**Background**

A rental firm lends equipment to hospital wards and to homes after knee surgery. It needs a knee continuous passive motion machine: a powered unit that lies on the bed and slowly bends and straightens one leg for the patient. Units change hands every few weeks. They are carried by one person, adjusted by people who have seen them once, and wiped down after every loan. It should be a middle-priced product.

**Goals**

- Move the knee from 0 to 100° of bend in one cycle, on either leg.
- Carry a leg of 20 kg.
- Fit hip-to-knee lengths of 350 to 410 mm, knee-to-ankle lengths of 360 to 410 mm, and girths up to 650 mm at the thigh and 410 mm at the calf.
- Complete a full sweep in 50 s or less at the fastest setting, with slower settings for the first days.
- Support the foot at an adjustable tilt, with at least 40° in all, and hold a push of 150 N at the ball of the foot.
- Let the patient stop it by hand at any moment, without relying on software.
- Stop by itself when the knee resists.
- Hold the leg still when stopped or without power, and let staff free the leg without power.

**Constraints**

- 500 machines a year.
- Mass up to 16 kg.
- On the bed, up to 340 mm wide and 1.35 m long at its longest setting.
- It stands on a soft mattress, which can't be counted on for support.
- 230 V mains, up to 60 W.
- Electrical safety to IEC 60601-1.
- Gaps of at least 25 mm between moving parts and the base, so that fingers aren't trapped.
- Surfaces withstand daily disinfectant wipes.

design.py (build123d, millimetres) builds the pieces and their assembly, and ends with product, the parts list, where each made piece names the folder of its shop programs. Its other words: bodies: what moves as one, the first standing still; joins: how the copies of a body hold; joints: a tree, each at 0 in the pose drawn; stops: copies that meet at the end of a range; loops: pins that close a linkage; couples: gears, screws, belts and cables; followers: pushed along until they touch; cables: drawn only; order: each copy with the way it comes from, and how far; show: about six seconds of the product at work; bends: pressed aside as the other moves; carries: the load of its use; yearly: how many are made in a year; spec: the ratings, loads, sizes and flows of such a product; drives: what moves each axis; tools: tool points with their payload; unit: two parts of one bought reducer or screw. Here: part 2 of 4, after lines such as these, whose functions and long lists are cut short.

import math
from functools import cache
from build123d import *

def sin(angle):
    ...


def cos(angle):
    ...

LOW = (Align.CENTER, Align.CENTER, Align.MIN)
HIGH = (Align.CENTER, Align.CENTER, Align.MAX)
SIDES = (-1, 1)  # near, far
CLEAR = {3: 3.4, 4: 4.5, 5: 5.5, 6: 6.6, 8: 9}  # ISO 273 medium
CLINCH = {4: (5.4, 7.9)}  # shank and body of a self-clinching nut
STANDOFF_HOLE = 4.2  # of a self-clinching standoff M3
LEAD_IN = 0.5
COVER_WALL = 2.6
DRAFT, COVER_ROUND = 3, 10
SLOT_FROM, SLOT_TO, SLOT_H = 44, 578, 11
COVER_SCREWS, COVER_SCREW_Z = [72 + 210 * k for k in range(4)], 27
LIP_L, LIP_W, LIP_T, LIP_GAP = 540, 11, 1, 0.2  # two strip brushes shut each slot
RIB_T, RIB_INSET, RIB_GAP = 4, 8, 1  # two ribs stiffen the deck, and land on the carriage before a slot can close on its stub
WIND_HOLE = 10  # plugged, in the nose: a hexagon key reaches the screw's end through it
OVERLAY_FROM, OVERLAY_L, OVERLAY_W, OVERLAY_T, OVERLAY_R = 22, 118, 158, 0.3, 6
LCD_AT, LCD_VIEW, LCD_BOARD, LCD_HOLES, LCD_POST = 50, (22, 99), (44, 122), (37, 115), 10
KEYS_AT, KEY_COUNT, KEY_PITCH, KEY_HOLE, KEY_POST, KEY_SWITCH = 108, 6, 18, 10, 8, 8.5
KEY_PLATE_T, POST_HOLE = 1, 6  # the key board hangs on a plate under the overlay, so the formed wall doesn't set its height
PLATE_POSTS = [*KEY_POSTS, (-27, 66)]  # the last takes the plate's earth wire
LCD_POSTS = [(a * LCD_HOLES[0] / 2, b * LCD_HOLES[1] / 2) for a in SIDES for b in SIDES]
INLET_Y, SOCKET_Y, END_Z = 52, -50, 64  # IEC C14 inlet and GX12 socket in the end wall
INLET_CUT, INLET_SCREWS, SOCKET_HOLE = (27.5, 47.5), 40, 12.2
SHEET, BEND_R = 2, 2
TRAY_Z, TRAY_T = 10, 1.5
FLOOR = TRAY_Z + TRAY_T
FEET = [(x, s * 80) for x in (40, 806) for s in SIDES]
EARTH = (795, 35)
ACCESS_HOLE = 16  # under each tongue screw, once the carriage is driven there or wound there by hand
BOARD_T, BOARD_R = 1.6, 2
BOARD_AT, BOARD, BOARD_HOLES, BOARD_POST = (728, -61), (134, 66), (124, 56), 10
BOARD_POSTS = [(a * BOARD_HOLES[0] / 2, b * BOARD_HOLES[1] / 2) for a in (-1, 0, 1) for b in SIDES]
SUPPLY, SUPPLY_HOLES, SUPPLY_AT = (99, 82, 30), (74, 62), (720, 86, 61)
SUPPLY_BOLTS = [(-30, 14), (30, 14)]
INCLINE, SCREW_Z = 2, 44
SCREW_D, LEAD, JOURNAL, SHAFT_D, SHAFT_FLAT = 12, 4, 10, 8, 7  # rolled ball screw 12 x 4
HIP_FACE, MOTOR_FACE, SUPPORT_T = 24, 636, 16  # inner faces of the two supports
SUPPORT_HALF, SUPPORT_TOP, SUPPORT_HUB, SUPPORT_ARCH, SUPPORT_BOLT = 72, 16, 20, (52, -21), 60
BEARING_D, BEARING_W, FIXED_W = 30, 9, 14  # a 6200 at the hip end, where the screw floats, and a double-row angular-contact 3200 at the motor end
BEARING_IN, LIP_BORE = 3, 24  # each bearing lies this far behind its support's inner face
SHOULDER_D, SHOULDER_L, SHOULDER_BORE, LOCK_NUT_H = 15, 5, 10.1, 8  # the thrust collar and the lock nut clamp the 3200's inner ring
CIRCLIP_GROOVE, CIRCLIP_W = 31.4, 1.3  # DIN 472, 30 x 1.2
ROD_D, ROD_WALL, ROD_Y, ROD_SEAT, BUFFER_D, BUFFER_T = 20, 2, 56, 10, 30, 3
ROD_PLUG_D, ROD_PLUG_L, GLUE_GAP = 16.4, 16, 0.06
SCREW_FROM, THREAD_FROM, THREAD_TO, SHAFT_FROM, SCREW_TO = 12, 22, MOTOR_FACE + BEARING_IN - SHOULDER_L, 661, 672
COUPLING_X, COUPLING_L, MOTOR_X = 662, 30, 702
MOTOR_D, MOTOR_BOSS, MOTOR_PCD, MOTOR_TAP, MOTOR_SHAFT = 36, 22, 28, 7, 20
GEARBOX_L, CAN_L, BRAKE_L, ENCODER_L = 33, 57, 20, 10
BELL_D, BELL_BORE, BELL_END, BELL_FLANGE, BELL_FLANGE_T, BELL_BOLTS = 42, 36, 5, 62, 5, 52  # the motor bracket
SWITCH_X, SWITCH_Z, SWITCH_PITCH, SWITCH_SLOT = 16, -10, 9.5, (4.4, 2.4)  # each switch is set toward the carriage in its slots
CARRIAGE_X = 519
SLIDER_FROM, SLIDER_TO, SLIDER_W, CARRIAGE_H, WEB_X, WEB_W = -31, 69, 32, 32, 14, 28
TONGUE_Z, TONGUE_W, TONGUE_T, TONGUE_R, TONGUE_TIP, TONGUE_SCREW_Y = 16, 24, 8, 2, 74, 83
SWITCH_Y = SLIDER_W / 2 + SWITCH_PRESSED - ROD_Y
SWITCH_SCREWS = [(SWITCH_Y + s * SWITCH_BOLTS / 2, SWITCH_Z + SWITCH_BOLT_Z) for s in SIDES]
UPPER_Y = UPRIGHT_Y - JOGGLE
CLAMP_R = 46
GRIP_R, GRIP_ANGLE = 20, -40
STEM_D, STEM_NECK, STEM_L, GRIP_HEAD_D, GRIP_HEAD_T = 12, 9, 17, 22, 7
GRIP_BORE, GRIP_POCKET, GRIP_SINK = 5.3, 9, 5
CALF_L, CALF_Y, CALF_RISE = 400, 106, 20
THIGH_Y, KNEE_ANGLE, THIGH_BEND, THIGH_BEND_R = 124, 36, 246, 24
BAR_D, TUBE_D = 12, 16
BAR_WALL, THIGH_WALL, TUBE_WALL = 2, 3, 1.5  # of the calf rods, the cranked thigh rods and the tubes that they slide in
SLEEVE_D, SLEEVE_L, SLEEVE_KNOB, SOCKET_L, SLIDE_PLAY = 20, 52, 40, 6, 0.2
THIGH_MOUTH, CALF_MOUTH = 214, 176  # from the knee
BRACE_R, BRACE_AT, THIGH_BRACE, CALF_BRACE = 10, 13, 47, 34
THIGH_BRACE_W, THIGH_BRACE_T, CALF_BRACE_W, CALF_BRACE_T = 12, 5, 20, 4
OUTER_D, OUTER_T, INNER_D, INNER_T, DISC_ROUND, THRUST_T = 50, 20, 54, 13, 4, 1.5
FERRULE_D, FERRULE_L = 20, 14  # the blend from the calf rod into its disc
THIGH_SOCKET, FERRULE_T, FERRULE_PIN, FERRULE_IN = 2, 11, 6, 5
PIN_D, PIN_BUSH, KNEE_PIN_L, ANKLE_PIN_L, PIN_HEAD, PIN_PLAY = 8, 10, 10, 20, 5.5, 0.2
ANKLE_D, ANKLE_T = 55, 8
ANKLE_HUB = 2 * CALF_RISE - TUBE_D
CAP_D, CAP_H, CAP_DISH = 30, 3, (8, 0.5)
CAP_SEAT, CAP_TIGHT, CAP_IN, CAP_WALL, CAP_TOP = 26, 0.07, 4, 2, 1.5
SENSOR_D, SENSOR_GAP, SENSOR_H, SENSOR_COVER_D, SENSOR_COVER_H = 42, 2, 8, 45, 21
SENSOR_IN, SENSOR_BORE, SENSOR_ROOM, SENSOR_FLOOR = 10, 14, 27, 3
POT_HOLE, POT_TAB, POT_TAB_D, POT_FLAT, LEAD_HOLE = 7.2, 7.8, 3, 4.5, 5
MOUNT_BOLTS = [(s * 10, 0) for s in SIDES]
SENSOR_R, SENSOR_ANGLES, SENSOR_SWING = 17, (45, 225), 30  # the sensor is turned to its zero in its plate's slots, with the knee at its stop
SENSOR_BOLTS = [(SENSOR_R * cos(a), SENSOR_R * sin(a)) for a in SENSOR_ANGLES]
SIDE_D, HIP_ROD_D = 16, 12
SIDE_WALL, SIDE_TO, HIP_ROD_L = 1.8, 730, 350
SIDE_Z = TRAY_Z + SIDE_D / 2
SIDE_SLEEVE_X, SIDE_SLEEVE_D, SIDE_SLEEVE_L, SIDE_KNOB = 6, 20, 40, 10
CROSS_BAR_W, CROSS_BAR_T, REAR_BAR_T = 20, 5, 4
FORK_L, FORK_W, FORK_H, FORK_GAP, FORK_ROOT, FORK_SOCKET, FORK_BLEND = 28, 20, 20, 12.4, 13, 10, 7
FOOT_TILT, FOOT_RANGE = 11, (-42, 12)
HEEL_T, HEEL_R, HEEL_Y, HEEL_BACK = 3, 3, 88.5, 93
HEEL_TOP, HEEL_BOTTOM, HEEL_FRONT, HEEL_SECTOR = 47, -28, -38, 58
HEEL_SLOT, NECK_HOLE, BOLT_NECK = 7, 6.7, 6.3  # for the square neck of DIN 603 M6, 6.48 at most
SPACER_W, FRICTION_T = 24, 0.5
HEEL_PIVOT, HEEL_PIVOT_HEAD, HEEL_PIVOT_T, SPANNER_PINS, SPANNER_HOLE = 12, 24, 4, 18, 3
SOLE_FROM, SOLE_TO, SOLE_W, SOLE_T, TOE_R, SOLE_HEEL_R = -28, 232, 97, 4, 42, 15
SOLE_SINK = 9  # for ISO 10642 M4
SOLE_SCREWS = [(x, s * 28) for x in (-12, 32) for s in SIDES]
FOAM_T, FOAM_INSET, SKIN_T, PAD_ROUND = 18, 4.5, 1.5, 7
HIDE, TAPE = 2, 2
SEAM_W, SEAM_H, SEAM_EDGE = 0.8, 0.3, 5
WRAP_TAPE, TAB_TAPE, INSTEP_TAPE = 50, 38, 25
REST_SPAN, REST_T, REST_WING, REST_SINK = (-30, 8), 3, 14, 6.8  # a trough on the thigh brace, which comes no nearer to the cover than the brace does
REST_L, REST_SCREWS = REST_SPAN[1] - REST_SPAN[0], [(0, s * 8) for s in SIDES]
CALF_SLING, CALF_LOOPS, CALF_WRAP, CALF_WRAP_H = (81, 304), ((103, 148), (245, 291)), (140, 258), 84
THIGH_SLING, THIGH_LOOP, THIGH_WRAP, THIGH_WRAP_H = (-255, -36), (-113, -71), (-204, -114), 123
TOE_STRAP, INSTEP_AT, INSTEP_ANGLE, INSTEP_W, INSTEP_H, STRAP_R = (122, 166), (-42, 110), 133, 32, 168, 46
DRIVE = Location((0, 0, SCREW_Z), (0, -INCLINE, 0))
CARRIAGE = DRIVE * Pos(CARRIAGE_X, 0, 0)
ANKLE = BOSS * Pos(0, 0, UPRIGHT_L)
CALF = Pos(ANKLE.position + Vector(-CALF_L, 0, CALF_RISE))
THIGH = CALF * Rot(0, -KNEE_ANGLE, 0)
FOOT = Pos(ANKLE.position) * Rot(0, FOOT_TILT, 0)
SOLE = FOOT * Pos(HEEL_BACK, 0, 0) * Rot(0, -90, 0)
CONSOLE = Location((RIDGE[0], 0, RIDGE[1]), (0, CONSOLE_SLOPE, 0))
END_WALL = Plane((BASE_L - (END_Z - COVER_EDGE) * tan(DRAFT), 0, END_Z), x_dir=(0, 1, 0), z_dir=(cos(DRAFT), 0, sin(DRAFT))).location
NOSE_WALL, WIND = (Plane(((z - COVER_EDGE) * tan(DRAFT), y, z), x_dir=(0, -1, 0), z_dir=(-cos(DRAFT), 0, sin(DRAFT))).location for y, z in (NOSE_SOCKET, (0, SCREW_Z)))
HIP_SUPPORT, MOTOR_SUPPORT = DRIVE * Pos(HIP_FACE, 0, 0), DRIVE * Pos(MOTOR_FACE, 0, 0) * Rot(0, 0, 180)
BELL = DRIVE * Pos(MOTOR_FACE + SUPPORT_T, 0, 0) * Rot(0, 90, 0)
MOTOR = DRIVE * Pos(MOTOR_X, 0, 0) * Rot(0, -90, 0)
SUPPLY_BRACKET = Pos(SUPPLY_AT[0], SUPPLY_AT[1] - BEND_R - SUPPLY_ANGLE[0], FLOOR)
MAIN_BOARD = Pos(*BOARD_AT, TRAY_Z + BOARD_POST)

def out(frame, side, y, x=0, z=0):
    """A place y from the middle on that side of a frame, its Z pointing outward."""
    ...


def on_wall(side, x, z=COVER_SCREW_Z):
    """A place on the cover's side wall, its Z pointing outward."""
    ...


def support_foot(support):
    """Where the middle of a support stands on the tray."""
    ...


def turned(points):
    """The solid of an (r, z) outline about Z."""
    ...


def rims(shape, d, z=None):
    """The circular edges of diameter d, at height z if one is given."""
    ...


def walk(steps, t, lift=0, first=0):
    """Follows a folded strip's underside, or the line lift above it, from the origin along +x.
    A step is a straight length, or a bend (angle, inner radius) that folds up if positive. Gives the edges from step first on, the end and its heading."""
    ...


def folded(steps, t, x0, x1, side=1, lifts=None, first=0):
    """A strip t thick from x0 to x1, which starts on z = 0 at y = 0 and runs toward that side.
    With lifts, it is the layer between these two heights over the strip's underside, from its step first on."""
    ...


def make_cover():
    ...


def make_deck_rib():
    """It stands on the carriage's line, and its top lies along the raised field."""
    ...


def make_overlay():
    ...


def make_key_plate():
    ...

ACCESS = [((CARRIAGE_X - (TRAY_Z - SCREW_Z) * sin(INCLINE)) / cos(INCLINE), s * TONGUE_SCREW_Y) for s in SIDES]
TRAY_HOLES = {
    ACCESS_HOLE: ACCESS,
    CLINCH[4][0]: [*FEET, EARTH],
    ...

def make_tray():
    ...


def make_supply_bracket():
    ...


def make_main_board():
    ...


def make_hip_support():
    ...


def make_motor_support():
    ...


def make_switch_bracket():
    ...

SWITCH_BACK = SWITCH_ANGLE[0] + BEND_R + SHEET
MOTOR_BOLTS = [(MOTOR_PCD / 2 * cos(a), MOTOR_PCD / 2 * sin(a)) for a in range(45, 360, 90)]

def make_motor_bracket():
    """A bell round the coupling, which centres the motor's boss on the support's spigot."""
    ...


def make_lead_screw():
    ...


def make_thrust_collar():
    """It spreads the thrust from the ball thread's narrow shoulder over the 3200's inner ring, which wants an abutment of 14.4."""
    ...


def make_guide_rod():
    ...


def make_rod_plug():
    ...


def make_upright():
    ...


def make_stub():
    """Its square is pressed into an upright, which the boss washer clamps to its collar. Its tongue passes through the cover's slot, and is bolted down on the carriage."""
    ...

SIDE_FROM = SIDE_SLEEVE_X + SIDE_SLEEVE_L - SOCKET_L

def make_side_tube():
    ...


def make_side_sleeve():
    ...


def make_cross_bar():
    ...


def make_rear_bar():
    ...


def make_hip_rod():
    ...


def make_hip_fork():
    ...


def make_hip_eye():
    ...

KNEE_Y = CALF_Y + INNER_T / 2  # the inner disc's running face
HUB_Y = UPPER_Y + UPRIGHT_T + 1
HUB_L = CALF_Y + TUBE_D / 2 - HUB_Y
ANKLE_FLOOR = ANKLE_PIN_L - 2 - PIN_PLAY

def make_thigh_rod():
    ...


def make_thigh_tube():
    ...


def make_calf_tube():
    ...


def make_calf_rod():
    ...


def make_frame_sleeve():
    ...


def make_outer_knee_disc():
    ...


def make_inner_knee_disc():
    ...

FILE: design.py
def make_knee_ferrule():
    """One pin centres it in the inner knee disc, the other in the calf rod. Its flats leave room for the weld."""
    pin, plug, rise = FERRULE_PIN - 0.05, BAR_D - 2 * BAR_WALL - 0.3, (FERRULE_D - BAR_D) / 2
    with BuildPart() as ferrule:
        with BuildSketch(Plane.XZ):
            with BuildLine():
                Polyline((BAR_D / 2, FERRULE_L), (0, FERRULE_L), (0, 0), (FERRULE_D / 2, 0))
                RadiusArc((FERRULE_D / 2, 0), (BAR_D / 2, FERRULE_L), (FERRULE_L**2 + rise**2) / (2 * rise))
            make_face()
        revolve(axis=Axis.Z)
        Cylinder(pin / 2, FERRULE_IN, align=HIGH)
        Cylinder(plug / 2, FERRULE_L + FERRULE_IN, align=LOW)
        chamfer([*rims(ferrule, pin, -FERRULE_IN), *rims(ferrule, plug, FERRULE_L + FERRULE_IN)], LEAD_IN)
        with GridLocations(0, FERRULE_T + BAR_D, 1, 2):
            Box(FERRULE_D, BAR_D, FERRULE_L / 2, align=LOW, mode=Mode.SUBTRACT)
    return ferrule.part


def make_ankle_disc():
    with BuildPart() as disc:
        Cylinder(ANKLE_HUB / 2, HUB_L, align=LOW)
        with Locations((0, 0, HUB_L)):
            Cylinder(ANKLE_D / 2, ANKLE_T, align=LOW)
        fillet(rims(disc, ANKLE_D, HUB_L + ANKLE_T), DISC_ROUND - 1)
        with Locations((0, 0, HUB_L + ANKLE_T)):
            CounterBoreHole(PIN_BUSH / 2, CAP_SEAT / 2, HUB_L + ANKLE_T - ANKLE_FLOOR)
        chamfer([*rims(disc, ANKLE_D, HUB_L), *rims(disc, ANKLE_HUB, 0), *rims(disc, CAP_SEAT, HUB_L + ANKLE_T), *rims(disc, PIN_BUSH)], LEAD_IN)
        with Locations((GRIP_R, 0)):
            Hole(2.5)  # tapped M5
    return disc.part


def make_hinge_cap():
    with BuildPart() as cap:
        Cylinder(CAP_D / 2, CAP_H, align=LOW)
        fillet(rims(cap, CAP_D, CAP_H), 2)
        Cylinder((CAP_SEAT + CAP_TIGHT) / 2, CAP_IN, align=HIGH)
        chamfer(rims(cap, CAP_SEAT + CAP_TIGHT, -CAP_IN), LEAD_IN)
        with Locations((0, 0, CAP_H - CAP_TOP)):
            Cylinder(CAP_SEAT / 2 - CAP_WALL, CAP_IN + CAP_H, align=HIGH, mode=Mode.SUBTRACT)
        with Locations((0, 0, CAP_H)):
            Hole(CAP_DISH[0] / 2, CAP_DISH[1])
    return cap.part


def make_grip_stem():
    with BuildPart() as stem:
        add(turned([(0, 0), (STEM_NECK / 2, 0), (STEM_NECK / 2, CAP_H), (STEM_D / 2, CAP_H + 3), (STEM_D / 2, STEM_L), (0, STEM_L)]))
        Hole(GRIP_BORE / 2)
    return stem.part


def make_grip_head():
    with BuildPart() as head:
        Cylinder(GRIP_HEAD_D / 2, GRIP_HEAD_T, align=LOW)
        fillet(rims(head, GRIP_HEAD_D, GRIP_HEAD_T), 1.5)
        with Locations((0, 0, GRIP_HEAD_T)):
            CounterBoreHole(GRIP_BORE / 2, GRIP_POCKET / 2, GRIP_SINK)
    return head.part


def make_sensor_mount():
    with BuildPart() as mount:
        Cylinder(CAP_SEAT / 2 - 0.025, SENSOR_IN, align=HIGH)
        Cylinder(SENSOR_D / 2, SENSOR_H, align=LOW)
        chamfer([*rims(mount, CAP_SEAT - 0.05, -SENSOR_IN), *rims(mount, SENSOR_D)], LEAD_IN)
        with Locations((0, 0, SENSOR_H)):
            CounterBoreHole(SENSOR_BORE / 2, SENSOR_ROOM / 2, SENSOR_H - SENSOR_FLOOR)
        with Locations(*MOUNT_BOLTS):
            Hole(CLEAR[3] / 2)
        with Locations(*SENSOR_BOLTS, out(Pos(), 1, 0, z=SENSOR_SCREW)):
            Hole(1.5)  # tapped M3
    return mount.part


def make_sensor_plate():
    with BuildPart() as plate:
        with BuildSketch():
            Circle(SENSOR_D / 2 - 0.2)
            Circle(POT_HOLE / 2, mode=Mode.SUBTRACT)
            with Locations((0, POT_TAB)):
                Circle(POT_TAB_D / 2, mode=Mode.SUBTRACT)  # for the potentiometer's tab
            for a in SENSOR_ANGLES:
                SlotArc(Edge.make_circle(SENSOR_R, start_angle=a - SENSOR_SWING, end_angle=a + SENSOR_SWING), CLEAR[3], mode=Mode.SUBTRACT)
        extrude(amount=SHEET)
    return plate.part


SENSOR_SCREW, SENSOR_LEAD = (SENSOR_FLOOR + SENSOR_H) / 2, SENSOR_H + SHEET + 4.5


def sensor_lead_slot():
    """Open to the cover's mouth, so that it slides on over the lead."""
    return Plane.YZ * SlotCenterToCenter(2 * (SENSOR_LEAD - SENSOR_GAP), LEAD_HOLE, rotation=90)


def make_sensor_cover():
    slot = sensor_lead_slot()
    with BuildPart() as cover:
        Cylinder(SENSOR_COVER_D / 2, SENSOR_COVER_H, align=LOW)
        fillet(rims(cover, SENSOR_COVER_D, SENSOR_COVER_H), DISC_ROUND - 1)
        with Locations(Rot(180, 0, 0)):
            CounterBoreHole(CAP_SEAT / 2, SENSOR_D / 2 + 0.1, SENSOR_COVER_H - CAP_IN)
        with Locations(*[out(Pos(), s, SENSOR_D / 4, z=SENSOR_SCREW - SENSOR_GAP) for s in SIDES]):
            Cylinder(CLEAR[3] / 2, SENSOR_D, align=LOW, mode=Mode.SUBTRACT)
        extrude(slot, amount=SENSOR_D, dir=(-1, 0, 0), mode=Mode.SUBTRACT)
    return cover.part


COUPLER_D, COUPLER_L, COUPLER_FLOOR, COUPLER_BORE, COUPLER_KEY, COUPLER_KEY_L = 11, 8, 2.5, 5.8, 4.1, 3


def make_sensor_coupler():
    """Of hard rubber: its hexagon is keyed in the pivot's socket, and its bore on the flat of the sensor's shaft."""
    with BuildPart() as coupler:
        Cylinder(COUPLER_D / 2, COUPLER_L, align=LOW)
        fillet(rims(coupler, COUPLER_D, COUPLER_L), 1)
        add(hexagon(COUPLER_KEY, -COUPLER_KEY_L, 0))
        chamfer(coupler.faces().sort_by(Axis.Z)[0].edges(), 0.3)
        with BuildSketch(Plane.XY.offset(COUPLER_FLOOR)):
            Circle(COUPLER_BORE / 2)
            split(bisect_by=Plane.YZ.offset(POT_FLAT - 6 + COUPLER_BORE / 2), keep=Keep.BOTTOM)
        extrude(amount=COUPLER_L, mode=Mode.SUBTRACT)
        chamfer(coupler.faces().sort_by(Axis.Z)[-1].inner_wires()[0].edges(), LEAD_IN)
    return coupler.part


# Foot

CHEEK_X = HEEL_BACK - HEEL_R
HEEL_STEPS = [HEEL_Y - HEEL_T - HEEL_R, (90, HEEL_R)]
NECK_ANGLE = 2.2  # of the clamp bolt's square neck in the slot's round end


def cheek_outline():
    """A cheek of the heel bracket, about the ankle."""
    bolt = INCLINE + FOOT_TILT - 90
    leave = math.degrees(math.atan2(HEEL_BOTTOM, CHEEK_X) - math.acos(HEEL_SECTOR / math.hypot(CHEEK_X, HEEL_BOTTOM)))
    start, end = (HEEL_FRONT, -math.sqrt(HEEL_SECTOR**2 - HEEL_FRONT**2)), (HEEL_SECTOR * cos(leave), HEEL_SECTOR * sin(leave))
    with BuildSketch() as cheek:
        with BuildLine():
            Polyline(end, (CHEEK_X, HEEL_BOTTOM), (CHEEK_X, HEEL_TOP), (HEEL_FRONT, HEEL_TOP), start)
            ThreePointArc(start, (0, -HEEL_SECTOR), end)
        make_face()
        fillet(cheek.vertices().sort_by_distance((HEEL_FRONT, HEEL_TOP))[0], 42)
        fillet(cheek.vertices().sort_by_distance(start)[0], 14)
        Circle(HEEL_PIVOT / 2 + 0.1, mode=Mode.SUBTRACT)
        SlotArc(Edge.make_circle(CLAMP_R, start_angle=bolt + FOOT_RANGE[0] - NECK_ANGLE, end_angle=bolt + FOOT_RANGE[1] + NECK_ANGLE), HEEL_SLOT, mode=Mode.SUBTRACT)
    return cheek.sketch


def make_heel_bracket():
    back = Location((HEEL_BACK + HEEL_T, 0, 0), (0, -90, 0))
    with BuildPart() as bracket:
        for s in SIDES:
            with Locations(back):
                add(folded(HEEL_STEPS, HEEL_T, HEEL_BOTTOM, HEEL_TOP, s))
            extrude(Plane.XZ.offset(s * HEEL_Y) * cheek_outline(), amount=HEEL_T, dir=(0, s, 0))
        with Locations(*[back * Pos(x, y) for x, y in SOLE_SCREWS]):
            Cylinder(CLEAR[4] / 2, HEEL_T, align=LOW, mode=Mode.SUBTRACT)
    return bracket.part


PIVOT_L = UPPER_Y - HEEL_Y + HEEL_T + PIN_PLAY


def make_heel_pivot():
    with BuildPart() as pivot:
        Cylinder(HEEL_PIVOT / 2 - 0.025, PIVOT_L, align=LOW)
        Cylinder(HEEL_PIVOT_HEAD / 2, HEEL_PIVOT_T, align=HIGH)
        chamfer([*rims(pivot, HEEL_PIVOT - 0.05, PIVOT_L), *rims(pivot, HEEL_PIVOT_HEAD, -HEEL_PIVOT_T)], LEAD_IN)
        Hole(3)  # tapped M6
        with GridLocations(SPANNER_PINS, 0, 2, 1):
            Hole(SPANNER_HOLE / 2)  # for a pin spanner
    return pivot.part


def make_heel_spacer():
    with BuildPart() as spacer:
        with BuildSketch():
            with Locations((CLAMP_R / 2, 0)):
                SlotCenterToCenter(CLAMP_R, SPACER_W)
            Circle(HEEL_PIVOT / 2 + 0.1, mode=Mode.SUBTRACT)
            with Locations((CLAMP_R, 0)):
                Rectangle(NECK_HOLE, NECK_HOLE, mode=Mode.SUBTRACT)  # keys the clamp bolt's square neck
        extrude(amount=UPPER_Y - HEEL_Y - FRICTION_T)
    return spacer.part


def sole_outline(grow=0):
    with BuildSketch() as sole:
        with Locations(((SOLE_FROM + SOLE_TO) / 2, 0)):
            Rectangle(SOLE_TO - SOLE_FROM + 2 * grow, SOLE_W + 2 * grow)
        fillet(sole.vertices().group_by(Axis.X)[-1], TOE_R + grow)
        fillet(sole.vertices().group_by(Axis.X)[0], SOLE_HEEL_R + grow)
    return sole.sketch


def make_sole_plate():
    with BuildPart() as plate:
        extrude(sole_outline(), amount=SOLE_T, dir=(0, 0, 1))
        with Locations(*[(x, y, SOLE_T) for x, y in SOLE_SCREWS]):
            CounterSinkHole(CLEAR[4] / 2, SOLE_SINK / 2, counter_sink_angle=90)
    return plate.part


def make_sole_foam():
    with BuildPart() as foam:
        extrude(sole_outline(-FOAM_INSET), amount=FOAM_T, dir=(0, 0, 1))
    return foam.part


def pad_body(grow, below=0):
    with BuildPart() as pad:
        extrude(Pos(0, 0, -below) * sole_outline(grow), amount=below + SOLE_T + FOAM_T + grow, dir=(0, 0, 1))
        fillet(pad.edges().group_by(Axis.Z)[-1], PAD_ROUND + grow)
    return pad.part


def make_sole_cover():
    with BuildPart() as cover:
        add(pad_body(SKIN_T))
        add(pad_body(0, 1), mode=Mode.SUBTRACT)
    return cover.part


# Soft goods: each is a list of strips (steps, from x, to x, side) that start from one flat

LOOP_R, TROUGH_FLAT, TROUGH_R, TROUGH_EDGE, LAP_ANGLE, TAB_DROOP = TUBE_D / 2, 14, 75, 9, 15, 34
CALF_CLEAR = 10  # under the calf sling, for it to stretch
CALF_SAG, THIGH_SAG = CALF_BRACE - CALF_BRACE_T - CALF_CLEAR, THIGH_BRACE - THIGH_BRACE_T - REST_T - TAPE
LAYER = HIDE + TAPE
INSIDE, OUTSIDE, STITCHES = (HIDE, LAYER), (-TAPE, 0), (-SEAM_H, 0)  # lifts over a strip's underside


def trough(y, sag):
    """Half a sling, from its middle up to the bar."""
    reach, high = y - TROUGH_FLAT, TROUGH_R + HIDE - sag
    span, radii = math.hypot(reach, high), TROUGH_R + HIDE + LOOP_R
    return [TROUGH_FLAT, (math.degrees(math.asin(radii / span) - math.atan2(high, reach)), TROUGH_R), math.sqrt(span**2 - radii**2)]


def loop(half, back, gap):
    """Half a sling that goes on round the bar, and comes back to lie gap under itself."""
    slope, foot, turn = half[1][0], walk(half[:2], HIDE)[1], [*half, (-180 - back, LOOP_R)]
    end = walk([*turn, (back, 6)], HIDE)[1] - foot
    steps = [*turn, (end.X * sin(slope) - end.Y * cos(slope) - gap) / sin(back), (back, 6)]
    return [*steps, (walk(steps, HIDE)[1] - foot).dot(Vector(cos(slope), sin(slope)))]


def sling_strips(half, ends, tabs):
    return [(steps, *span, s) for steps, span in (([*half[:2], half[2] - TROUGH_EDGE], ends), *tabs) for s in SIDES]


def wrap_ends(high, lap, flap):
    """The inner and the outer end of a band round the limb. On a slim limb the inner end goes all round."""
    r = (high - 2 * HIDE - LAYER) / 2
    return ([TROUGH_FLAT, (180, r), 2 * TROUGH_FLAT, (180, r - LAYER / 2), TROUGH_FLAT], [TROUGH_FLAT, (180, r + LAYER / 2), 2 * TROUGH_FLAT, (lap, r + LAYER), flap])


CALF_HALF, THIGH_HALF = trough(CALF_Y, CALF_SAG), trough(THIGH_Y, THIGH_SAG)
CALF_TAB, THIGH_TAB = ([*loop(half, 20, TAPE), (-LAP_ANGLE, TROUGH_R + LAYER), 4] for half in (CALF_HALF, THIGH_HALF))
CALF_FLAP = [*CALF_HALF, (-CALF_HALF[1][0] - 85, LOOP_R), TAB_DROOP]  # it hangs over a strap that is shut tight round the calf rod
FLAP_W = CALF_LOOPS[0][1] - CALF_LOOPS[0][0]
# The wraps are 780 and 520 mm long: with a lap of 60 they shut on a thigh of 720 and a calf of 460
CALF_ENDS, THIGH_ENDS = wrap_ends(CALF_WRAP_H, 25, 36), wrap_ends(THIGH_WRAP_H, 115, 6)
STRAP_SIDE, STRAP_FLAT, STRAP_LAP = [SOLE_W / 2 + SKIN_T, (90, HIDE)], SOLE_W / 2 + SKIN_T - STRAP_R, 12
TOE_INNER = [*STRAP_SIDE, 38, (90, STRAP_R), 2 * (STRAP_FLAT + HIDE), (90, STRAP_R - LAYER), STRAP_LAP]
TOE_OUTER = [*STRAP_SIDE, 38 + LAYER, (90, STRAP_R), 2 * (STRAP_FLAT + HIDE), (55, STRAP_R + LAYER), 8]
INSTEP, INSTEP_LEG, INSTEP_END = (-INSTEP_W / 2, INSTEP_W / 2), INSTEP_H - STRAP_R - HIDE, [STRAP_FLAT, (45, STRAP_R + LAYER), 24]
SOFT = {
    "calf_sling": sling_strips(CALF_HALF, CALF_SLING, zip((CALF_FLAP, CALF_TAB), CALF_LOOPS)),
    "thigh_sling": sling_strips(THIGH_HALF, THIGH_SLING, [(THIGH_TAB, THIGH_LOOP)]),
    "calf_wrap": [(steps, *CALF_WRAP, s) for steps, s in zip(CALF_ENDS, SIDES)],
    "thigh_wrap": [(steps, *THIGH_WRAP, s) for steps, s in zip(THIGH_ENDS, SIDES)],
    "toe_strap": [(TOE_INNER, *TOE_STRAP, -1), (TOE_OUTER, *TOE_STRAP, 1)],
    "instep_strap": [([STRAP_FLAT, (90, STRAP_R), INSTEP_LEG], *INSTEP, -1), (INSTEP_END, *INSTEP, 1)],
    "instep_tab": [([STRAP_FLAT, (90, STRAP_R - LAYER), 2 * STRAP_LAP], *INSTEP, -1), ([STRAP_FLAT, (90, STRAP_R), INSTEP_LEG - LAYER], *INSTEP, 1)],
}
REST_STEPS = [TROUGH_FLAT, (THIGH_HALF[1][0], TROUGH_R + LAYER), REST_WING]


def make_soft(name):
    with BuildPart() as piece:
        for steps, x0, x1, side in SOFT[name]:
            add(folded(steps, HIDE, x0, x1, side))
    return piece.part


def make_layer(width, lifts, far, near=(), first=0, t=HIDE):
    """A tape or a seam on a strip's far half, and on its near half if that is given."""
    with BuildPart() as layer:
        for steps, side in zip((near, far), SIDES):
            if steps:
                add(folded(steps, t, -width / 2, width / 2, side, lifts, first))
    return layer.part


def make_seam(steps, hem=0):
    """Along the outer end of a wrap, from where it leaves the sling to its end, or to its hem."""
    flat, (angle, radius), *rest, flap = steps
    return make_layer(SEAM_W, STITCHES, [flat, (45, radius), (angle - 45, radius), *rest, flap - hem], first=2)


def make_flap_seam():
    """Over the calf rod, and down the edge of the flap that hangs from it."""
    return make_layer(SEAM_W, (HIDE, HIDE + SEAM_H), CALF_FLAP, first=len(CALF_HALF))


def make_hem(steps, ends):
    """The seam across a strap's end."""
    return make_layer(ends[1] - ends[0] - 2 * SEAM_EDGE - SEAM_W, STITCHES, [*steps[:-1], steps[-1] - SEAM_EDGE, SEAM_W], first=len(steps))


def make_thigh_rest():
    with BuildPart() as rest:
        for s in SIDES:
            add(folded(REST_STEPS, REST_T, *REST_SPAN, s))
        with Locations(*[(x, y, REST_T) for x, y in REST_SCREWS]):
            CounterSinkHole(CLEAR[3] / 2, REST_SINK / 2, REST_T, 90)  # for ISO 10642 M3
    return rest.part


def make_calf_sling():
    return make_soft("calf_sling")


def make_thigh_sling():
    return make_soft("thigh_sling")


def make_calf_wrap():
    return make_soft("calf_wrap")


def make_thigh_wrap():
    return make_soft("thigh_wrap")


def make_toe_strap():
    return make_soft("toe_strap")


def make_instep_strap():
    return make_soft("instep_strap")


def make_instep_tab():
    return make_soft("instep_tab")


# Standard parts


def hexagon(across, z0, z1):
    return Solid.extrude(Face(Wire.make_polygon([(across / 2 / cos(30) * cos(a), across / 2 / cos(30) * sin(a), z0) for a in range(0, 360, 60)])), (0, 0, z1 - z0))


def make_screw(kind, d, length):
    """ISO 4762, 7380, 7045 or 10642, its shank pointing down."""
    head, high = {"ISO4762": {3: (5.5, 3), 4: (7, 4), 5: (8.5, 5), 8: (13, 8)}, "ISO7380": {3: (5.7, 1.65), 4: (7.6, 2.2), 5: (9.5, 2.75)}, "ISO7045": {2: (4, 1.6)}, "ISO10642": {3: (6.72, 0), 4: (8.96, 0), 5: (11.2, 0)}}[kind][d]
    with BuildPart() as screw:
        Cylinder(d / 2, length, align=HIGH)
        chamfer(rims(screw, d, -length), 0.12 * d)
        if kind == "ISO10642":
            Cone(d / 2, head / 2, (head - d) / 2, align=HIGH)
        elif kind == "ISO4762":
            Cylinder(head / 2, high, align=LOW)
            chamfer(rims(screw, head, high), 0.4)
        else:
            with BuildSketch(Plane.XZ):
                with BuildLine():
                    Polyline((0.4 * d, high), (0, high), (0, 0), (head / 2, 0), (head / 2, 0.15 * high))
                    RadiusArc((0.4 * d, high), (head / 2, 0.15 * high), head * 0.55)
                make_face()
            revolve(axis=Axis.Z)
        add(hexagon(d * (0.8 if kind == "ISO4762" else 0.6), high - 0.33 * d, high), mode=Mode.SUBTRACT)
    return screw.part


def make_set_screw():
    with BuildPart() as screw:
        Cylinder(2, 8, align=HIGH)
        chamfer(rims(screw, 4, -8), 0.48)
        add(hexagon(2, -3, 0), mode=Mode.SUBTRACT)
    return screw.part


def make_nut(d, across, high, collar=0):
    """With a collar, it has a nylon insert."""
    with BuildPart() as nut:
        add(hexagon(across, 0, high))
        if collar:
            with Locations((0, 0, high)):
                Cone(0.47 * across, 0.4 * across, collar, align=LOW)
        Hole(d / 2)
    return nut.part


def make_ring(bore, d, high):
    """A washer, bearing ring, standoff or plain bush."""
    with BuildPart() as ring:
        Cylinder(d / 2, high, align=LOW)
        Hole(bore / 2)
    return ring.part


FIXED_RING_D = 16


def make_fixed_outer_ring():
    """Of the 3200, with its seals set back from its faces."""
    with BuildPart() as ring:
        Cylinder(BEARING_D / 2, FIXED_W, align=LOW)
        chamfer(ring.edges().filter_by(GeomType.CIRCLE), 0.6)
        with Locations(Pos(0, 0, FIXED_W), Rot(180, 0, 0)):
            CounterBoreHole(FIXED_RING_D / 2 + 0.05, LIP_BORE / 2, 0.5)
    return ring.part


def make_fixed_inner_ring():
    with BuildPart() as ring:
        add(make_ring(JOURNAL, FIXED_RING_D, FIXED_W))
        chamfer(rims(ring, JOURNAL), 0.6)
    return ring.part


def make_clinch_nut(d):
    with BuildPart() as nut:
        Cylinder(CLINCH[d][1] / 2, 2, align=LOW)
        Cylinder(CLINCH[d][0] / 2, 0.9, align=HIGH)
        Hole(d / 2)
    return nut.part


def make_flanged_bush():
    with BuildPart() as bush:
        Cylinder(PIN_BUSH / 2, 6.5, align=HIGH)
        Cylinder(7.5, 1, align=LOW)
        Hole(PIN_D / 2 + 0.02)
    return bush.part


def make_shoulder_screw(length):
    """ISO 7379, 8 mm shoulder on z = 0, M6."""
    with BuildPart() as screw:
        add(turned([(0, -11), (2.4, -11), (3, -10.4), (3, -2.6), (2.3, -2.6), (2.3, 0), (3.99, 0), (3.99, length), (6.5, length), (6.5, length + PIN_HEAD - 0.5), (6, length + PIN_HEAD), (0, length + PIN_HEAD)]))
        add(hexagon(4, length + 2.2, length + PIN_HEAD), mode=Mode.SUBTRACT)
    return screw.part


def make_carriage_bolt():
    with BuildPart() as bolt:
        with Locations((0, 0, -7.4)):
            Sphere(10.9)
        split(bisect_by=Plane.XY)
        Box(BOLT_NECK, BOLT_NECK, 4, align=HIGH)
        Cylinder(3, 20, align=HIGH)
        chamfer(rims(bolt, 6, -20), 0.6)
    return bolt.part


def make_circlip():
    with BuildPart() as ring:
        with BuildSketch():
            Circle(CIRCLIP_GROOVE / 2)
            with Locations((0, -0.6)):
                Circle(CIRCLIP_GROOVE / 2 - 2.4, mode=Mode.SUBTRACT)
            with Locations((-4.8, -12.4), (4.8, -12.4)):
                Circle(2.2)
                Circle(1, mode=Mode.SUBTRACT)
            Rectangle(5.5, CIRCLIP_GROOVE, align=(Align.CENTER, Align.MAX), mode=Mode.SUBTRACT)
        extrude(amount=1.2)
    return ring.part


def make_grip(d, high, lobes, hub_d, hub_l, insert_d, insert_l):
    """The moulded part of a knob, on its hub."""
    with BuildPart() as knob:
        with BuildSketch(Plane.XY.offset(hub_l)) as star:
            Circle(d / 2)
            with PolarLocations(d * 0.6, lobes):
                Circle(d * 0.16, mode=Mode.SUBTRACT)
            fillet(star.vertices(), d * 0.07)
        extrude(amount=high)
        fillet([*knob.edges().group_by(Axis.Z)[0], *knob.edges().group_by(Axis.Z)[-1]], d * 0.06)
        Cylinder(hub_d / 2, hub_l, align=LOW)
        Cylinder(insert_d / 2, insert_l, align=LOW, mode=Mode.SUBTRACT)
    return knob.part


KNOB_STEM = 13


def make_clamp_knob():
    return make_grip(28, 11, 8, 14, 2, 6, 8)


def make_clamp_stud():
    with BuildPart() as stud:
        add(turned([(0, -0.9), (1.1, -0.9), (2.5, 0.5), (2.5, KNOB_STEM), (3, KNOB_STEM), (3, KNOB_STEM + 8), (0, KNOB_STEM + 8)]))
    return stud.part


def make_star_knob():
    return make_grip(38, 13, 7, 14, 27, 9, 13)


def make_foot():
    with BuildPart() as foot:
        Cone(8.5, 10, TRAY_Z, align=HIGH)
        fillet(rims(foot, 17), 1.1)
        with Locations(Location((0, 0, -TRAY_Z), (180, 0, 0))):
            CounterBoreHole(2.15, 4.5, TRAY_Z - 2.8)
    return foot.part


def make_hip_foot():
    with BuildPart() as foot:
        Cone(5.05, 6, SIDE_Z - FORK_H / 2, align=HIGH)
    return foot.part


def make_tube_plug(d, wall):
    with BuildPart() as plug:
        Cylinder(d / 2, 3, align=LOW)
        fillet(rims(plug, d, 3), 1.2)
        Cylinder(d / 2 - wall + 0.045, 11, align=HIGH)
        Cylinder(d / 2 - wall - 2, 11, align=HIGH, mode=Mode.SUBTRACT)
    return plug.part

def make_hole_plug(d, head, panel, fingers):
    with BuildPart() as plug:
        r = d / 2
        add(turned([(0, 0), (r - 1.2, 0), (r - 1.2, -9), (r - 0.5, -9), (r + 0.35, -panel - 1), (r - 0.05, -panel), (r - 0.05, 0), (head / 2, 0), (head / 2, 1.2), (r, 1.5), (0, 1.5)]))
        with Locations((0, 0, -0.8)):
            with PolarLocations(r, fingers):
                Box(r, 1.8, 9, align=HIGH, mode=Mode.SUBTRACT)
    return plug.part


def make_slot_lip():
    """A strip brush."""
    deep, wide = TONGUE_T / 2 + LIP_GAP, TONGUE_W + 2
    with BuildPart() as lip:
        with BuildSketch():
            Rectangle(LIP_L, LIP_W)
            with Locations((CARRIAGE_X - (SLOT_FROM + SLOT_TO) / 2, -LIP_W / 2)):
                Trapezoid(wide + 2 * deep, deep, 45, align=(Align.CENTER, Align.MIN), mode=Mode.SUBTRACT)
        extrude(amount=LIP_T / 2, both=True)
    return lip.part


def make_hex_standoff(length):
    with BuildPart() as standoff:
        add(hexagon(5.5, 0, length))
        Hole(1.5)
    return standoff.part


def make_gear_motor():
    """36 mm planetary gear motor with brake and encoder: its face on z = 0, its body below."""
    with BuildPart() as motor:
        Cylinder(MOTOR_D / 2 - 0.1, GEARBOX_L + CAN_L, align=HIGH)
        Cylinder(MOTOR_D / 2, GEARBOX_L, align=HIGH)
        with Locations((0, 0, -GEARBOX_L - CAN_L)):
            Cylinder(MOTOR_D / 2, BRAKE_L, align=HIGH)
            Cylinder(MOTOR_D / 2 - 1, BRAKE_L + ENCODER_L, align=HIGH)
        fillet(motor.edges().group_by(Axis.Z)[0], 1.2)
        chamfer(rims(motor, MOTOR_D, 0), 0.4)
        Cylinder(MOTOR_BOSS / 2 - 0.02, 2.5, align=LOW)
        with Locations(*MOTOR_BOLTS):
            Cylinder(1.5, MOTOR_TAP, align=HIGH, mode=Mode.SUBTRACT)
        Cylinder(SHAFT_D / 2 + 0.04, 16.2, mode=Mode.SUBTRACT)
    return motor.part


def make_motor_shaft():
    with BuildPart() as shaft:
        with Locations((0, 0, -8)):
            Cylinder(SHAFT_D / 2, MOTOR_SHAFT + 8, align=LOW)
        chamfer(rims(shaft, SHAFT_D, MOTOR_SHAFT), 0.4)
        with Locations((SHAFT_FLAT, 0, 5)):
            Box(SHAFT_D, SHAFT_D, MOTOR_SHAFT, align=LOW, mode=Mode.SUBTRACT)
    return shaft.part


def jaw(angle, z0, z1):
    return Solid.revolve(Face(Wire.make_polygon([(6, 0, z0), (12.5, 0, z0), (12.5, 0, z1), (6, 0, z1)])), 50, Axis.Z).rotate(Axis.Z, angle - 25)


def make_coupling_hub():
    with BuildPart() as hub:
        Cylinder(12.5, 10, align=LOW)
        add([jaw(45, 10, 20), jaw(225, 10, 20)])
        Hole(SHAFT_D / 2 + 0.01)
        with Locations(Location((0, 0, 5), (0, 90, 0))):
            Cylinder(2, 13, align=LOW, mode=Mode.SUBTRACT)
    return hub.part


def make_coupling_spider():
    with BuildPart() as spider:
        with Locations((0, 0, 10.2)):
            Cylinder(12.2, 9.6, align=LOW)
        add([jaw(a, 10, 20) for a in (45, 135, 225, 315)], mode=Mode.SUBTRACT)
    return spider.part


LEVER_HINGE, LEVER_SLOPE, SWITCH_T = (-8.6, 7.6), 12.5, 6.4


def make_end_switch():
    with BuildPart() as case:
        with Locations((0, 2.2, 0)):
            Box(19.8, 10.2, SWITCH_T, align=LOW)
        chamfer(case.edges().filter_by(Axis.Z), 0.4)
        with GridLocations(SWITCH_PITCH, 0, 2, 1):
            Hole(1.18)
        with Locations((-2.5, 5.9, SWITCH_T / 2)):
            Box(2.9, 2.8, 2.1, mode=Mode.SUBTRACT)
        with Locations((*LEVER_HINGE, SWITCH_T / 2)):
            Cylinder(0.65, 3.8, mode=Mode.SUBTRACT)
        with Locations(*[(x, -6.1, SWITCH_T / 2) for x in (-8, 0.8, 8)]):
            Box(0.5, 6.4, 3.2)
    return case.part


def make_switch_lever():
    with BuildPart() as lever:
        with Locations(Location((*LEVER_HINGE, SWITCH_T / 2), (0, 0, LEVER_SLOPE))):
            Cylinder(0.6, 3.6)
            Box(16.8, 0.3, 3.6, align=(Align.MIN, Align.CENTER, Align.CENTER))
            with Locations((16, 3.4)):
                Cylinder(2.4, 3)
                Box(1.6, 3.4, 3.6, align=(Align.CENTER, Align.MAX, Align.CENTER))
        with Locations(Location((-2.5, 7.58, SWITCH_T / 2), (90, 0, 0))):
            Cylinder(1, 2.55)
    return lever.part


def make_potentiometer():
    with BuildPart() as body:
        Cylinder(9, 9, align=HIGH)
        fillet(rims(body, 18, -9), 0.8)
        with Locations(Location((0, 0, -4.5), (90, 0, 0))):
            Cylinder(2.2, 11, align=LOW)
        Cylinder(3.5, 7, align=LOW)
        with Locations((7.8, 0, 0.5)):
            Box(0.9, 2.4, 2)
        with Locations((0, 0, -1.5)):
            Cylinder(3.06, 9, align=LOW, mode=Mode.SUBTRACT)
    return body.part


def make_potentiometer_shaft():
    with BuildPart() as shaft:
        with Locations((0, 0, -1.4)):
            Cylinder(3, 14.4, align=LOW)
        chamfer(rims(shaft, 6, 13), 0.5)
        with Locations((POT_FLAT, 0, 7.5)):
            Box(6, 6, 6, align=LOW, mode=Mode.SUBTRACT)
    return shaft.part


def make_power_supply():
    length, wide, high = SUPPLY
    with BuildPart() as supply:
        with Locations((-8.5, 0, 0)):
            Box(length - 17, wide, high, align=LOW)
        Box(length, wide, 1.5, align=LOW)
        with Locations((40, -14.25, 0)):
            Box(15, 49, 17, align=LOW)
            with GridLocations(0, 9.5, 1, 6):
                Box(15, 1.5, 25, align=LOW)
        with Locations(*[(41, y, 17) for y in TERMINALS]):
            Cylinder(3.3, 2.5, align=LOW)
        with Locations((-8.5, 0, high)):
            with GridLocations(8, 8, 8, 8):
                Cylinder(2.5, 2, mode=Mode.SUBTRACT)
        with GridLocations(*SUPPLY_HOLES, 2, 2):
            Cylinder(1.5, 2.6, align=LOW, mode=Mode.SUBTRACT)
    return supply.part


TERMINALS = [-14.25 + 9.5 * k for k in range(-2, 3)]  # plus, minus, earth, neutral, live


def make_inlet():
    """IEC C14 inlet with a drawer for two fuses, and a rocker switch."""
    with BuildPart() as inlet:
        with BuildSketch():
            RectangleRounded(31, 51.5, 2)
            Polygon((-15, -24), (15, -24), (25, -3), (25, 3), (15, 24), (-15, 24), (-25, 3), (-25, -3), align=None)
        extrude(amount=3)
        with BuildSketch():
            RectangleRounded(INLET_CUT[0] - 0.4, INLET_CUT[1] - 0.4, 2.3)
        extrude(amount=-24)
        with BuildSketch(Plane.XY.offset(3)):
            with Locations((0, -13.5)):
                Polygon((-12.3, -8.3), (12.3, -8.3), (12.3, 3.3), (7.3, 8.3), (-7.3, 8.3), (-12.3, 3.3), align=None)
        extrude(amount=-16.5, mode=Mode.SUBTRACT)
        with Locations((-7, -15.5, -14), (7, -15.5, -14), (0, -11.5, -14)):
            Box(2, 4, 15.5, align=LOW)
        with Locations((-7, -15.5, -24), (7, -15.5, -24), (0, -11.5, -24), *[(x, y, -24) for x in (-4, 4) for y in (10.5, 17.5)]):
            Box(0.8, 4.8, 8, align=HIGH)
        with Locations(Location((0, 14, 2), (0, -9, 0))):
            Box(17.6, 12.6, 5)
        with BuildSketch(Plane.XY.offset(3)):
            Rectangle(24, 8)
            Rectangle(23, 7, mode=Mode.SUBTRACT)
        extrude(amount=-1.5, mode=Mode.SUBTRACT)
        with Locations(*[(s * INLET_SCREWS / 2, 0, 3) for s in SIDES]):
            CounterSinkHole(1.7, 3.4, 4, 90)
    return inlet.part


def make_gx_socket(pins):
    with BuildPart() as socket:
        add(turned([(0, -6.5), (6, -6.5), (6, -2), (7.5, -2), (7.5, 0), (6, 0), (6, 9.5), (4.8, 9.5), (4.8, 1), (0, 1)]))
        with Locations((0, 0, -6.5)):
            with PolarLocations(2.7, pins):
                Cylinder(0.5, 3.5, align=HIGH)
    return socket.part


def make_gx_plug():
    with BuildPart() as plug:
        add(turned([(0, 1), (4.75, 1), (4.75, 9.5), (6, 9.5), (6, 5), (7.5, 5), (7.5, 13), (5.5, 14), (5.5, 27), (4, 33), (0, 33)]))
    return plug.part


HAND_STOP_D, HAND_STOP_L, HAND_STOP_AT = 26, 90, (150, 160)


def make_hand_stop():
    with BuildPart() as handle:
        Cylinder(HAND_STOP_D / 2, HAND_STOP_L, align=LOW)
        fillet(handle.edges().filter_by(GeomType.CIRCLE), 4)
    return handle.part


def make_hand_stop_button():
    with BuildPart() as button:
        Cylinder(8, 8, align=LOW)
        fillet(rims(button, 16, 8), 3)
    return button.part


LCD_FRONT = 7.6


def make_lcd_board():
    with BuildPart() as board:
        Box(*LCD_BOARD, BOARD_T, align=HIGH)
        with Locations(*LCD_POSTS):
            Hole(1.75)
    return board.part


def make_lcd_glass():
    with BuildPart() as glass:
        Box(32, 109, LCD_FRONT, align=LOW)
        with Locations((0, 0, LCD_FRONT)):
            with GridLocations(10.3, 6, 2, 16):
                Box(9.6, 4.8, 0.2, align=LOW)
    return glass.part


def make_earth_lug(d):
    with BuildPart() as lug:
        with BuildSketch():
            Circle(d)
            Rectangle(10, 4, align=(Align.MIN, Align.CENTER))
        extrude(amount=0.8)
        Hole(d / 2 + 0.15)
        with Locations(Location((8, 0, 2), (0, 90, 0))):
            Cylinder(2.3, 10, align=LOW)
    return lug.part


def make_cable_clip():
    """Open to one side, for a lead along X."""
    with BuildPart() as clip:
        Box(12, 12, 1, align=LOW)
        with BuildSketch(Plane.YZ):
            RectangleRounded(8, 6, 0.9, align=(Align.CENTER, Align.MIN))
            with Locations((-3, 1)):
                Rectangle(6, 4, align=Align.MIN, mode=Mode.SUBTRACT)
            with Locations((3, 1)):
                Rectangle(1, 2, align=Align.MIN, mode=Mode.SUBTRACT)
        extrude(amount=3, both=True)
    return clip.part


def make_grommet():
    with BuildPart() as grommet:
        with Locations((0, 0, 0.75), (0, 0, -2.25)):
            Cylinder(4, 1.5)
        fillet(grommet.edges().filter_by(GeomType.CIRCLE), 0.6)
        Cylinder(LEAD_HOLE / 2, 1.5, align=HIGH)
        Hole(LEAD_D / 2)
    return grommet.part


def make_cable_tie():
    """Round a frame sleeve and the knee sensor's lead beside it."""
    with BuildPart() as tie:
        for grow, mode in ((1, Mode.ADD), (0, Mode.SUBTRACT)):
            with BuildSketch():
                Circle(SLEEVE_D / 2 + grow)
                with Locations((0, LEAD_OUT)):
                    Circle(LEAD_D / 2 + 0.6 + grow)
                Polygon(*[(s * r * sin(LEAD_TANGENT), y + r * cos(LEAD_TANGENT)) for s, (y, r) in zip((1, 1, -1, -1), (
                    (0, SLEEVE_D / 2 + grow), (LEAD_OUT, LEAD_D / 2 + 0.6 + grow), (LEAD_OUT, LEAD_D / 2 + 0.6 + grow), (0, SLEEVE_D / 2 + grow)))], align=None)
            extrude(amount=2.5, mode=mode)
        with Locations((0, -SLEEVE_D / 2 - 2.4, 1.25)):
            Box(4.5, 3.6, 4.5)
    return tie.part


# Wiring
PLUG_H, WIRE_Z, WIRE_Y, LEAD_Y, LEAD_D, LEAD_OUT, TIE_AT = 10, FLOOR + 3, -6, 90, 3, 11.6, -166
LEAD_TANGENT = math.degrees(math.acos((SLEEVE_D / 2 - LEAD_D / 2 - 0.6) / LEAD_OUT))
CLIPS = [(x, LEAD_Y) for x in (250, 440)] + [(x, WIRE_Y) for x in (120, 320, 520)]

# Places

FLIP, ALONG = Rot(180, 0, 0), Rot(0, 90, 0)  # Z turned down, and Z turned to +X
PIVOT = Pos(ANKLE.position)
SUPPORTS = (HIP_SUPPORT, MOTOR_SUPPORT)
HIP_SEAT, FIXED_SEAT = (end * Pos(-BEARING_IN, 0, 0) * Rot(0, -90, 0) for end in SUPPORTS)
SWITCH_BRACKETS = [end * Pos(SWITCH_BACK, SWITCH_Y, SWITCH_Z) * Rot(0, 0, 90) for end in SUPPORTS]
SWITCHES = [bracket * Pos(0, SWITCH_BACK - SWITCH_X, SHEET) * Rot(0, 0, 90) for bracket in SWITCH_BRACKETS]
NUT = CARRIAGE * Pos(WEB_X + WEB_W / 2, 0, 0) * ALONG
COUPLING = DRIVE * Pos(COUPLING_X, 0, 0) * ALONG * Rot(0, 0, 180)
HUBS = [COUPLING, COUPLING * Pos(0, 0, COUPLING_L) * FLIP]
POWER = Pos(*SUPPLY_AT) * Rot(90, 0, 0)
INLET, SOCKET, SENSOR_SOCKET = END_WALL * Pos(INLET_Y, 0, 0), END_WALL * Pos(SOCKET_Y, 0, -COVER_WALL), NOSE_WALL * Pos(0, 0, -COVER_WALL)
LCD, KEYPAD = CONSOLE * Pos(LCD_AT, 0, -COVER_WALL - LCD_POST), CONSOLE * Pos(KEYS_AT, 0, KEY_PLATE_T - KEY_POST - BOARD_T)
PLATE_EARTH = KEYPAD * Pos(*PLATE_POSTS[-1], BOARD_T) * FLIP * Rot(0, 0, 90)
SIDE_SLEEVES = [Pos(SIDE_SLEEVE_X, s * THIGH_Y, SIDE_Z) * ALONG * Rot(0, 0, 180) for s in SIDES]
FRAME_SLEEVES = [THIGH * Pos(-THIGH_MOUTH, s * THIGH_Y, 0) * ALONG for s in SIDES] + [CALF * Pos(CALF_MOUTH, s * CALF_Y, 0) * ALONG for s in SIDES]
KNOBS = [sleeve * Pos(HIP_ROD_D / 2, 0, SIDE_KNOB) * ALONG for sleeve in SIDE_SLEEVES] + [sleeve * Pos(BAR_D / 2, 0, SLEEVE_KNOB) * ALONG for sleeve in FRAME_SLEEVES]
OUTER_DISCS = [out(THIGH, s, KNEE_Y + THRUST_T) for s in SIDES]
SENSOR = OUTER_DISCS[1] * Pos(0, 0, OUTER_T)
POT = SENSOR * Pos(0, 0, SENSOR_H + SHEET) * FLIP * Rot(0, 0, -90)
ANKLE_DISCS = [out(PIVOT, s, HUB_Y) * Rot(0, 0, -s * GRIP_ANGLE) for s in SIDES]
GRIPS = [disc * Pos(GRIP_R, 0, HUB_L + ANKLE_T) for disc in ANKLE_DISCS]
THIGH_SEAT, CALF_SEAT, REST = THIGH * Pos(0, 0, -THIGH_SAG), CALF * Pos(0, 0, -CALF_SAG), THIGH * Pos(BRACE_AT - THIGH_MOUTH, 0, THIGH_BRACE_T - THIGH_BRACE)
THIGH_CUFF, CALF_CUFF, TOE_CUFF = THIGH_SEAT * Pos(sum(THIGH_WRAP) / 2, 0, HIDE), CALF_SEAT * Pos(sum(CALF_WRAP) / 2, 0, HIDE), SOLE * Pos(sum(TOE_STRAP) / 2, 0, -HIDE)
INSTEP_CUFF = FOOT * Pos(INSTEP_AT[0], 0, INSTEP_AT[1]) * Rot(0, INSTEP_ANGLE, 0)
HAND_STOP = Pos(*HAND_STOP_AT, HAND_STOP_D / 2) * Rot(0, -90, 0)


def lip_place(side, edge):
    a, b = ((DRIVE * Pos(x, 0, TONGUE_Z + edge * (LIP_GAP + LIP_W) / 2)).position for x in (SLOT_FROM, SLOT_TO))
    a, b = (on_wall(side, p.X, p.Z + COVER_WALL * sin(DRAFT)) * Pos(0, 0, -COVER_WALL - LIP_T / 2) for p in (a, b))
    return Plane((a.position + b.position) / 2, x_dir=b.position - a.position, z_dir=Plane(a).z_dir * -side * edge).location


def tab_places(seat, span):
    return [seat * Pos(sum(span) / 2, 0, 0) * Rot(0, 0, 90 - 90 * s) for s in SIDES]


def seam_places(cuff, span):
    """Along a wrap's edges, and along those of its tape."""
    return [cuff * Pos(s * x, 0, 0) for s in SIDES for x in ((span[1] - span[0]) / 2 - SEAM_EDGE, WRAP_TAPE / 2 - 1)]


if __name__ == "__main__":
    screw = cache(make_screw)
    (side_tube, side_sleeve, hip_rod, hip_fork, hip_eye, thigh_rod, thigh_tube, calf_tube, calf_rod, frame_sleeve) = (
        make_side_tube(), make_side_sleeve(), make_hip_rod(), make_hip_fork(), make_hip_eye(), make_thigh_rod(), make_thigh_tube(), make_calf_tube(), make_calf_rod(), make_frame_sleeve())
    (outer_disc, inner_disc, ankle_disc, cap, upright, stub, heel_pivot, heel_spacer, grip_stem, grip_head, guide_rod, lip, switch_bracket) = (
        make_outer_knee_disc(), make_inner_knee_disc(), make_ankle_disc(), make_hinge_cap(), make_upright(), make_stub(), make_heel_pivot(), make_heel_spacer(), make_grip_stem(), make_grip_head(), make_guide_rod(), make_slot_lip(), make_switch_bracket())
    clamp_knob, clamp_stud, star_knob, flanged_bush, clinch_m4 = make_clamp_knob(), make_clamp_stud(), make_star_knob(), make_flanged_bush(), make_clinch_nut(4)
    assembly = Compound(children=[
        Pos(0, 0, TRAY_Z) * make_tray(),  # Tray-1
        *[on_wall(s, x) * Pos(0, 0, -COVER_WALL - TRAY_T - 0.1) * FLIP * clinch_m4 for s in SIDES for x in COVER_SCREWS],  # Clinch nut M4
        *[Pos(x, y, FLOOR) * clinch_m4 for x, y in TRAY_HOLES[CLINCH[4][0]]],  # Clinch nut M4
        *[SUPPLY_BRACKET * Pos(x, y, SHEET) * clinch_m4 for x, y in SUPPLY_BOLTS],  # Clinch nut M4
        *[Pos(x, y, TRAY_Z) * make_foot() for x, y in FEET],  # Foot
        *[Pos(x, y, TRAY_Z - 2.8) * FLIP * screw("ISO7380", 4, 8) for x, y in FEET],  # Foot screw
        support_foot(HIP_SUPPORT) * Pos(0, 0, -TRAY_T - CROSS_BAR_T) * make_cross_bar(),  # Cross bar-1
        support_foot(MOTOR_SUPPORT) * Pos(0, 0, -TRAY_T - REAR_BAR_T) * make_rear_bar(),  # Rear bar-1
        *[Pos(SIDE_FROM, s * THIGH_Y, SIDE_Z) * ALONG * side_tube for s in SIDES],  # Side tube
        *[Pos(SIDE_TO, s * THIGH_Y, SIDE_Z) * ALONG * make_tube_plug(SIDE_D, SIDE_WALL) for s in SIDES],  # Side plug
        *[place * side_sleeve for place in SIDE_SLEEVES],  # Side sleeve
        *[support_foot(HIP_SUPPORT) * Pos(0, s * SUPPORT_BOLT, -TRAY_T - CROSS_BAR_T) * FLIP * screw("ISO7380", 5, 16) for s in SIDES],  # Hip support screw
        *[support_foot(MOTOR_SUPPORT) * Pos(0, s * SUPPORT_BOLT, -TRAY_T - REAR_BAR_T) * FLIP * screw("ISO7380", 5, 16) for s in SIDES],  # Motor support screw
        HIP_SUPPORT * make_hip_support(),  # Hip support-1
        MOTOR_SUPPORT * make_motor_support(),  # Motor support-1
        HIP_SEAT * make_ring(16.5, BEARING_D, BEARING_W),  # Bearing outer ring-1
        HIP_SEAT * make_ring(JOURNAL, 16.4, BEARING_W),  # Bearing inner ring-1
        FIXED_SEAT * make_fixed_outer_ring(),  # Fixed bearing outer ring-1
        FIXED_SEAT * make_fixed_inner_ring(),  # Fixed bearing inner ring-1
        *[face * Pos(0, 0, 0.05) * make_circlip() for face in (HIP_SEAT * Pos(0, 0, BEARING_W), FIXED_SEAT * FLIP)],  # Circlip
        *[DRIVE * Pos(HIP_FACE - ROD_SEAT, s * ROD_Y, 0) * ALONG * guide_rod for s in SIDES],  # Guide rod
        *[DRIVE * Pos(x, s * ROD_Y, 0) * ALONG * make_rod_plug() for x in (HIP_FACE - ROD_SEAT, MOTOR_FACE + ROD_SEAT - ROD_PLUG_L) for s in SIDES],  # Rod plug
        *[end * Location((-SUPPORT_T, s * ROD_Y, 0), (0, -90, 0)) * Pos(0, 0, -0.1) * screw("ISO10642", 5, 20) for end in SUPPORTS for s in SIDES],  # Rod screw
        *[end * Pos(0, s * ROD_Y, 0) * ALONG * make_ring(ROD_D + 1, BUFFER_D, BUFFER_T) for end in SUPPORTS for s in SIDES],  # Buffer
        *[place * switch_bracket for place in SWITCH_BRACKETS],  # Switch bracket
        *[end * Pos(SHEET, y, z) * ALONG * screw("ISO7380", 3, 8) for end in SUPPORTS for y, z in SWITCH_SCREWS],  # Switch bracket screw
        *[place * make_end_switch() for place in SWITCHES],  # End switch
        *[place * make_switch_lever() for place in SWITCHES],  # Switch lever
        *[place * Pos(s * SWITCH_PITCH / 2, 0, SWITCH_T) * screw("ISO7045", 2, 12) for place in SWITCHES for s in SIDES],  # Switch screw
        *[place * Pos(s * SWITCH_PITCH / 2, 0, -SHEET) * FLIP * make_ring(2.2, 5, 0.3) for place in SWITCHES for s in SIDES],  # Switch washer
        *[place * Pos(s * SWITCH_PITCH / 2, 0, -SHEET - 0.3) * FLIP * make_nut(2, 4, 1.6) for place in SWITCHES for s in SIDES],  # Switch nut
        DRIVE * Pos(SCREW_FROM, 0, 0) * ALONG * Rot(0, 0, 180) * make_lead_screw(),  # Lead screw-1
        FIXED_SEAT * Pos(0, 0, -SHOULDER_L) * make_thrust_collar(),  # Thrust collar-1
        FIXED_SEAT * Pos(0, 0, FIXED_W) * make_nut(JOURNAL, 16, LOCK_NUT_H),  # Lock nut-1
        *[place * make_coupling_hub() for place in HUBS],  # Coupling hub
        COUPLING * make_coupling_spider(),  # Coupling spider-1
        *[place * Pos(SHAFT_FLAT - SHAFT_D / 2 + 8, 0, 5) * ALONG * make_set_screw() for place in HUBS],  # Set screw
        MOTOR * make_gear_motor(),  # Gear motor-1
        MOTOR * make_motor_shaft(),  # Motor shaft-1
        BELL * make_motor_bracket(),  # Motor bracket-1
        *[MOTOR * Pos(x, y, BELL_END) * screw("ISO4762", 3, 10) for x, y in MOTOR_BOLTS],  # Motor screw
        *[BELL * Pos(0, s * BELL_BOLTS / 2, BELL_FLANGE_T) * screw("ISO4762", 4, 12) for s in SIDES],  # Motor bracket screw
        SUPPLY_BRACKET * make_supply_bracket(),  # Supply bracket-1
        *[SUPPLY_BRACKET * Pos(x, y, -TRAY_T) * FLIP * screw("ISO7380", 4, 8) for x, y in SUPPLY_BOLTS],  # Supply bracket screw
        POWER * make_power_supply(),  # Power supply-1
        *[POWER * Pos(a * SUPPLY_HOLES[0] / 2, b * SUPPLY_HOLES[1] / 2, -SHEET) * FLIP * screw("ISO7380", 3, 4) for a in SIDES for b in SIDES],  # Supply screw
        Pos(*EARTH, FLOOR + 2) * Rot(0, 0, 90) * make_earth_lug(4),  # Earth lug-1
        Pos(*EARTH, FLOOR + 2.8) * make_ring(4.3, 8, 0.5),  # Toothed washer-1
        Pos(*EARTH, FLOOR + 3.3) * screw("ISO7380", 4, 6),  # Earth screw-1
        *[MAIN_BOARD * Pos(x, y, -BOARD_POST) * make_ring(3, STANDOFF_HOLE, BOARD_POST) for x, y in BOARD_POSTS],  # Board standoff
        MAIN_BOARD * make_main_board(),  # Main board-1
        *[MAIN_BOARD * Pos(x, y, BOARD_T) * screw("ISO7380", 3, 6) for x, y in BOARD_POSTS],  # Board screw
        *[Pos(x, y, FLOOR) * make_cable_clip() for x, y in CLIPS],  # Cable clip
        *[Pos(x, y, TRAY_Z) * FLIP * make_hole_plug(ACCESS_HOLE, 20, TRAY_T, 6) for x, y in ACCESS],  # Hole plug
        Pos() * make_cover(),  # Cover-1
        WIND * make_hole_plug(WIND_HOLE, 13, COVER_WALL, 4),  # Nose plug-1
        *[on_wall(s, x) * screw("ISO7380", 4, 8) for s in SIDES for x in COVER_SCREWS],  # Cover screw
        *[lip_place(s, edge) * lip for s in SIDES for edge in SIDES],  # Slot lip
        *[DRIVE * Pos(0, s * ROD_Y + RIB_T / 2, 0) * Rot(90, 0, 0) * make_deck_rib() for s in SIDES],  # Deck rib
        CONSOLE * Pos(OVERLAY_FROM, 0, 0) * make_key_plate(),  # Key plate-1
        CONSOLE * Pos(OVERLAY_FROM, 0, KEY_PLATE_T) * make_overlay(),  # Overlay-1
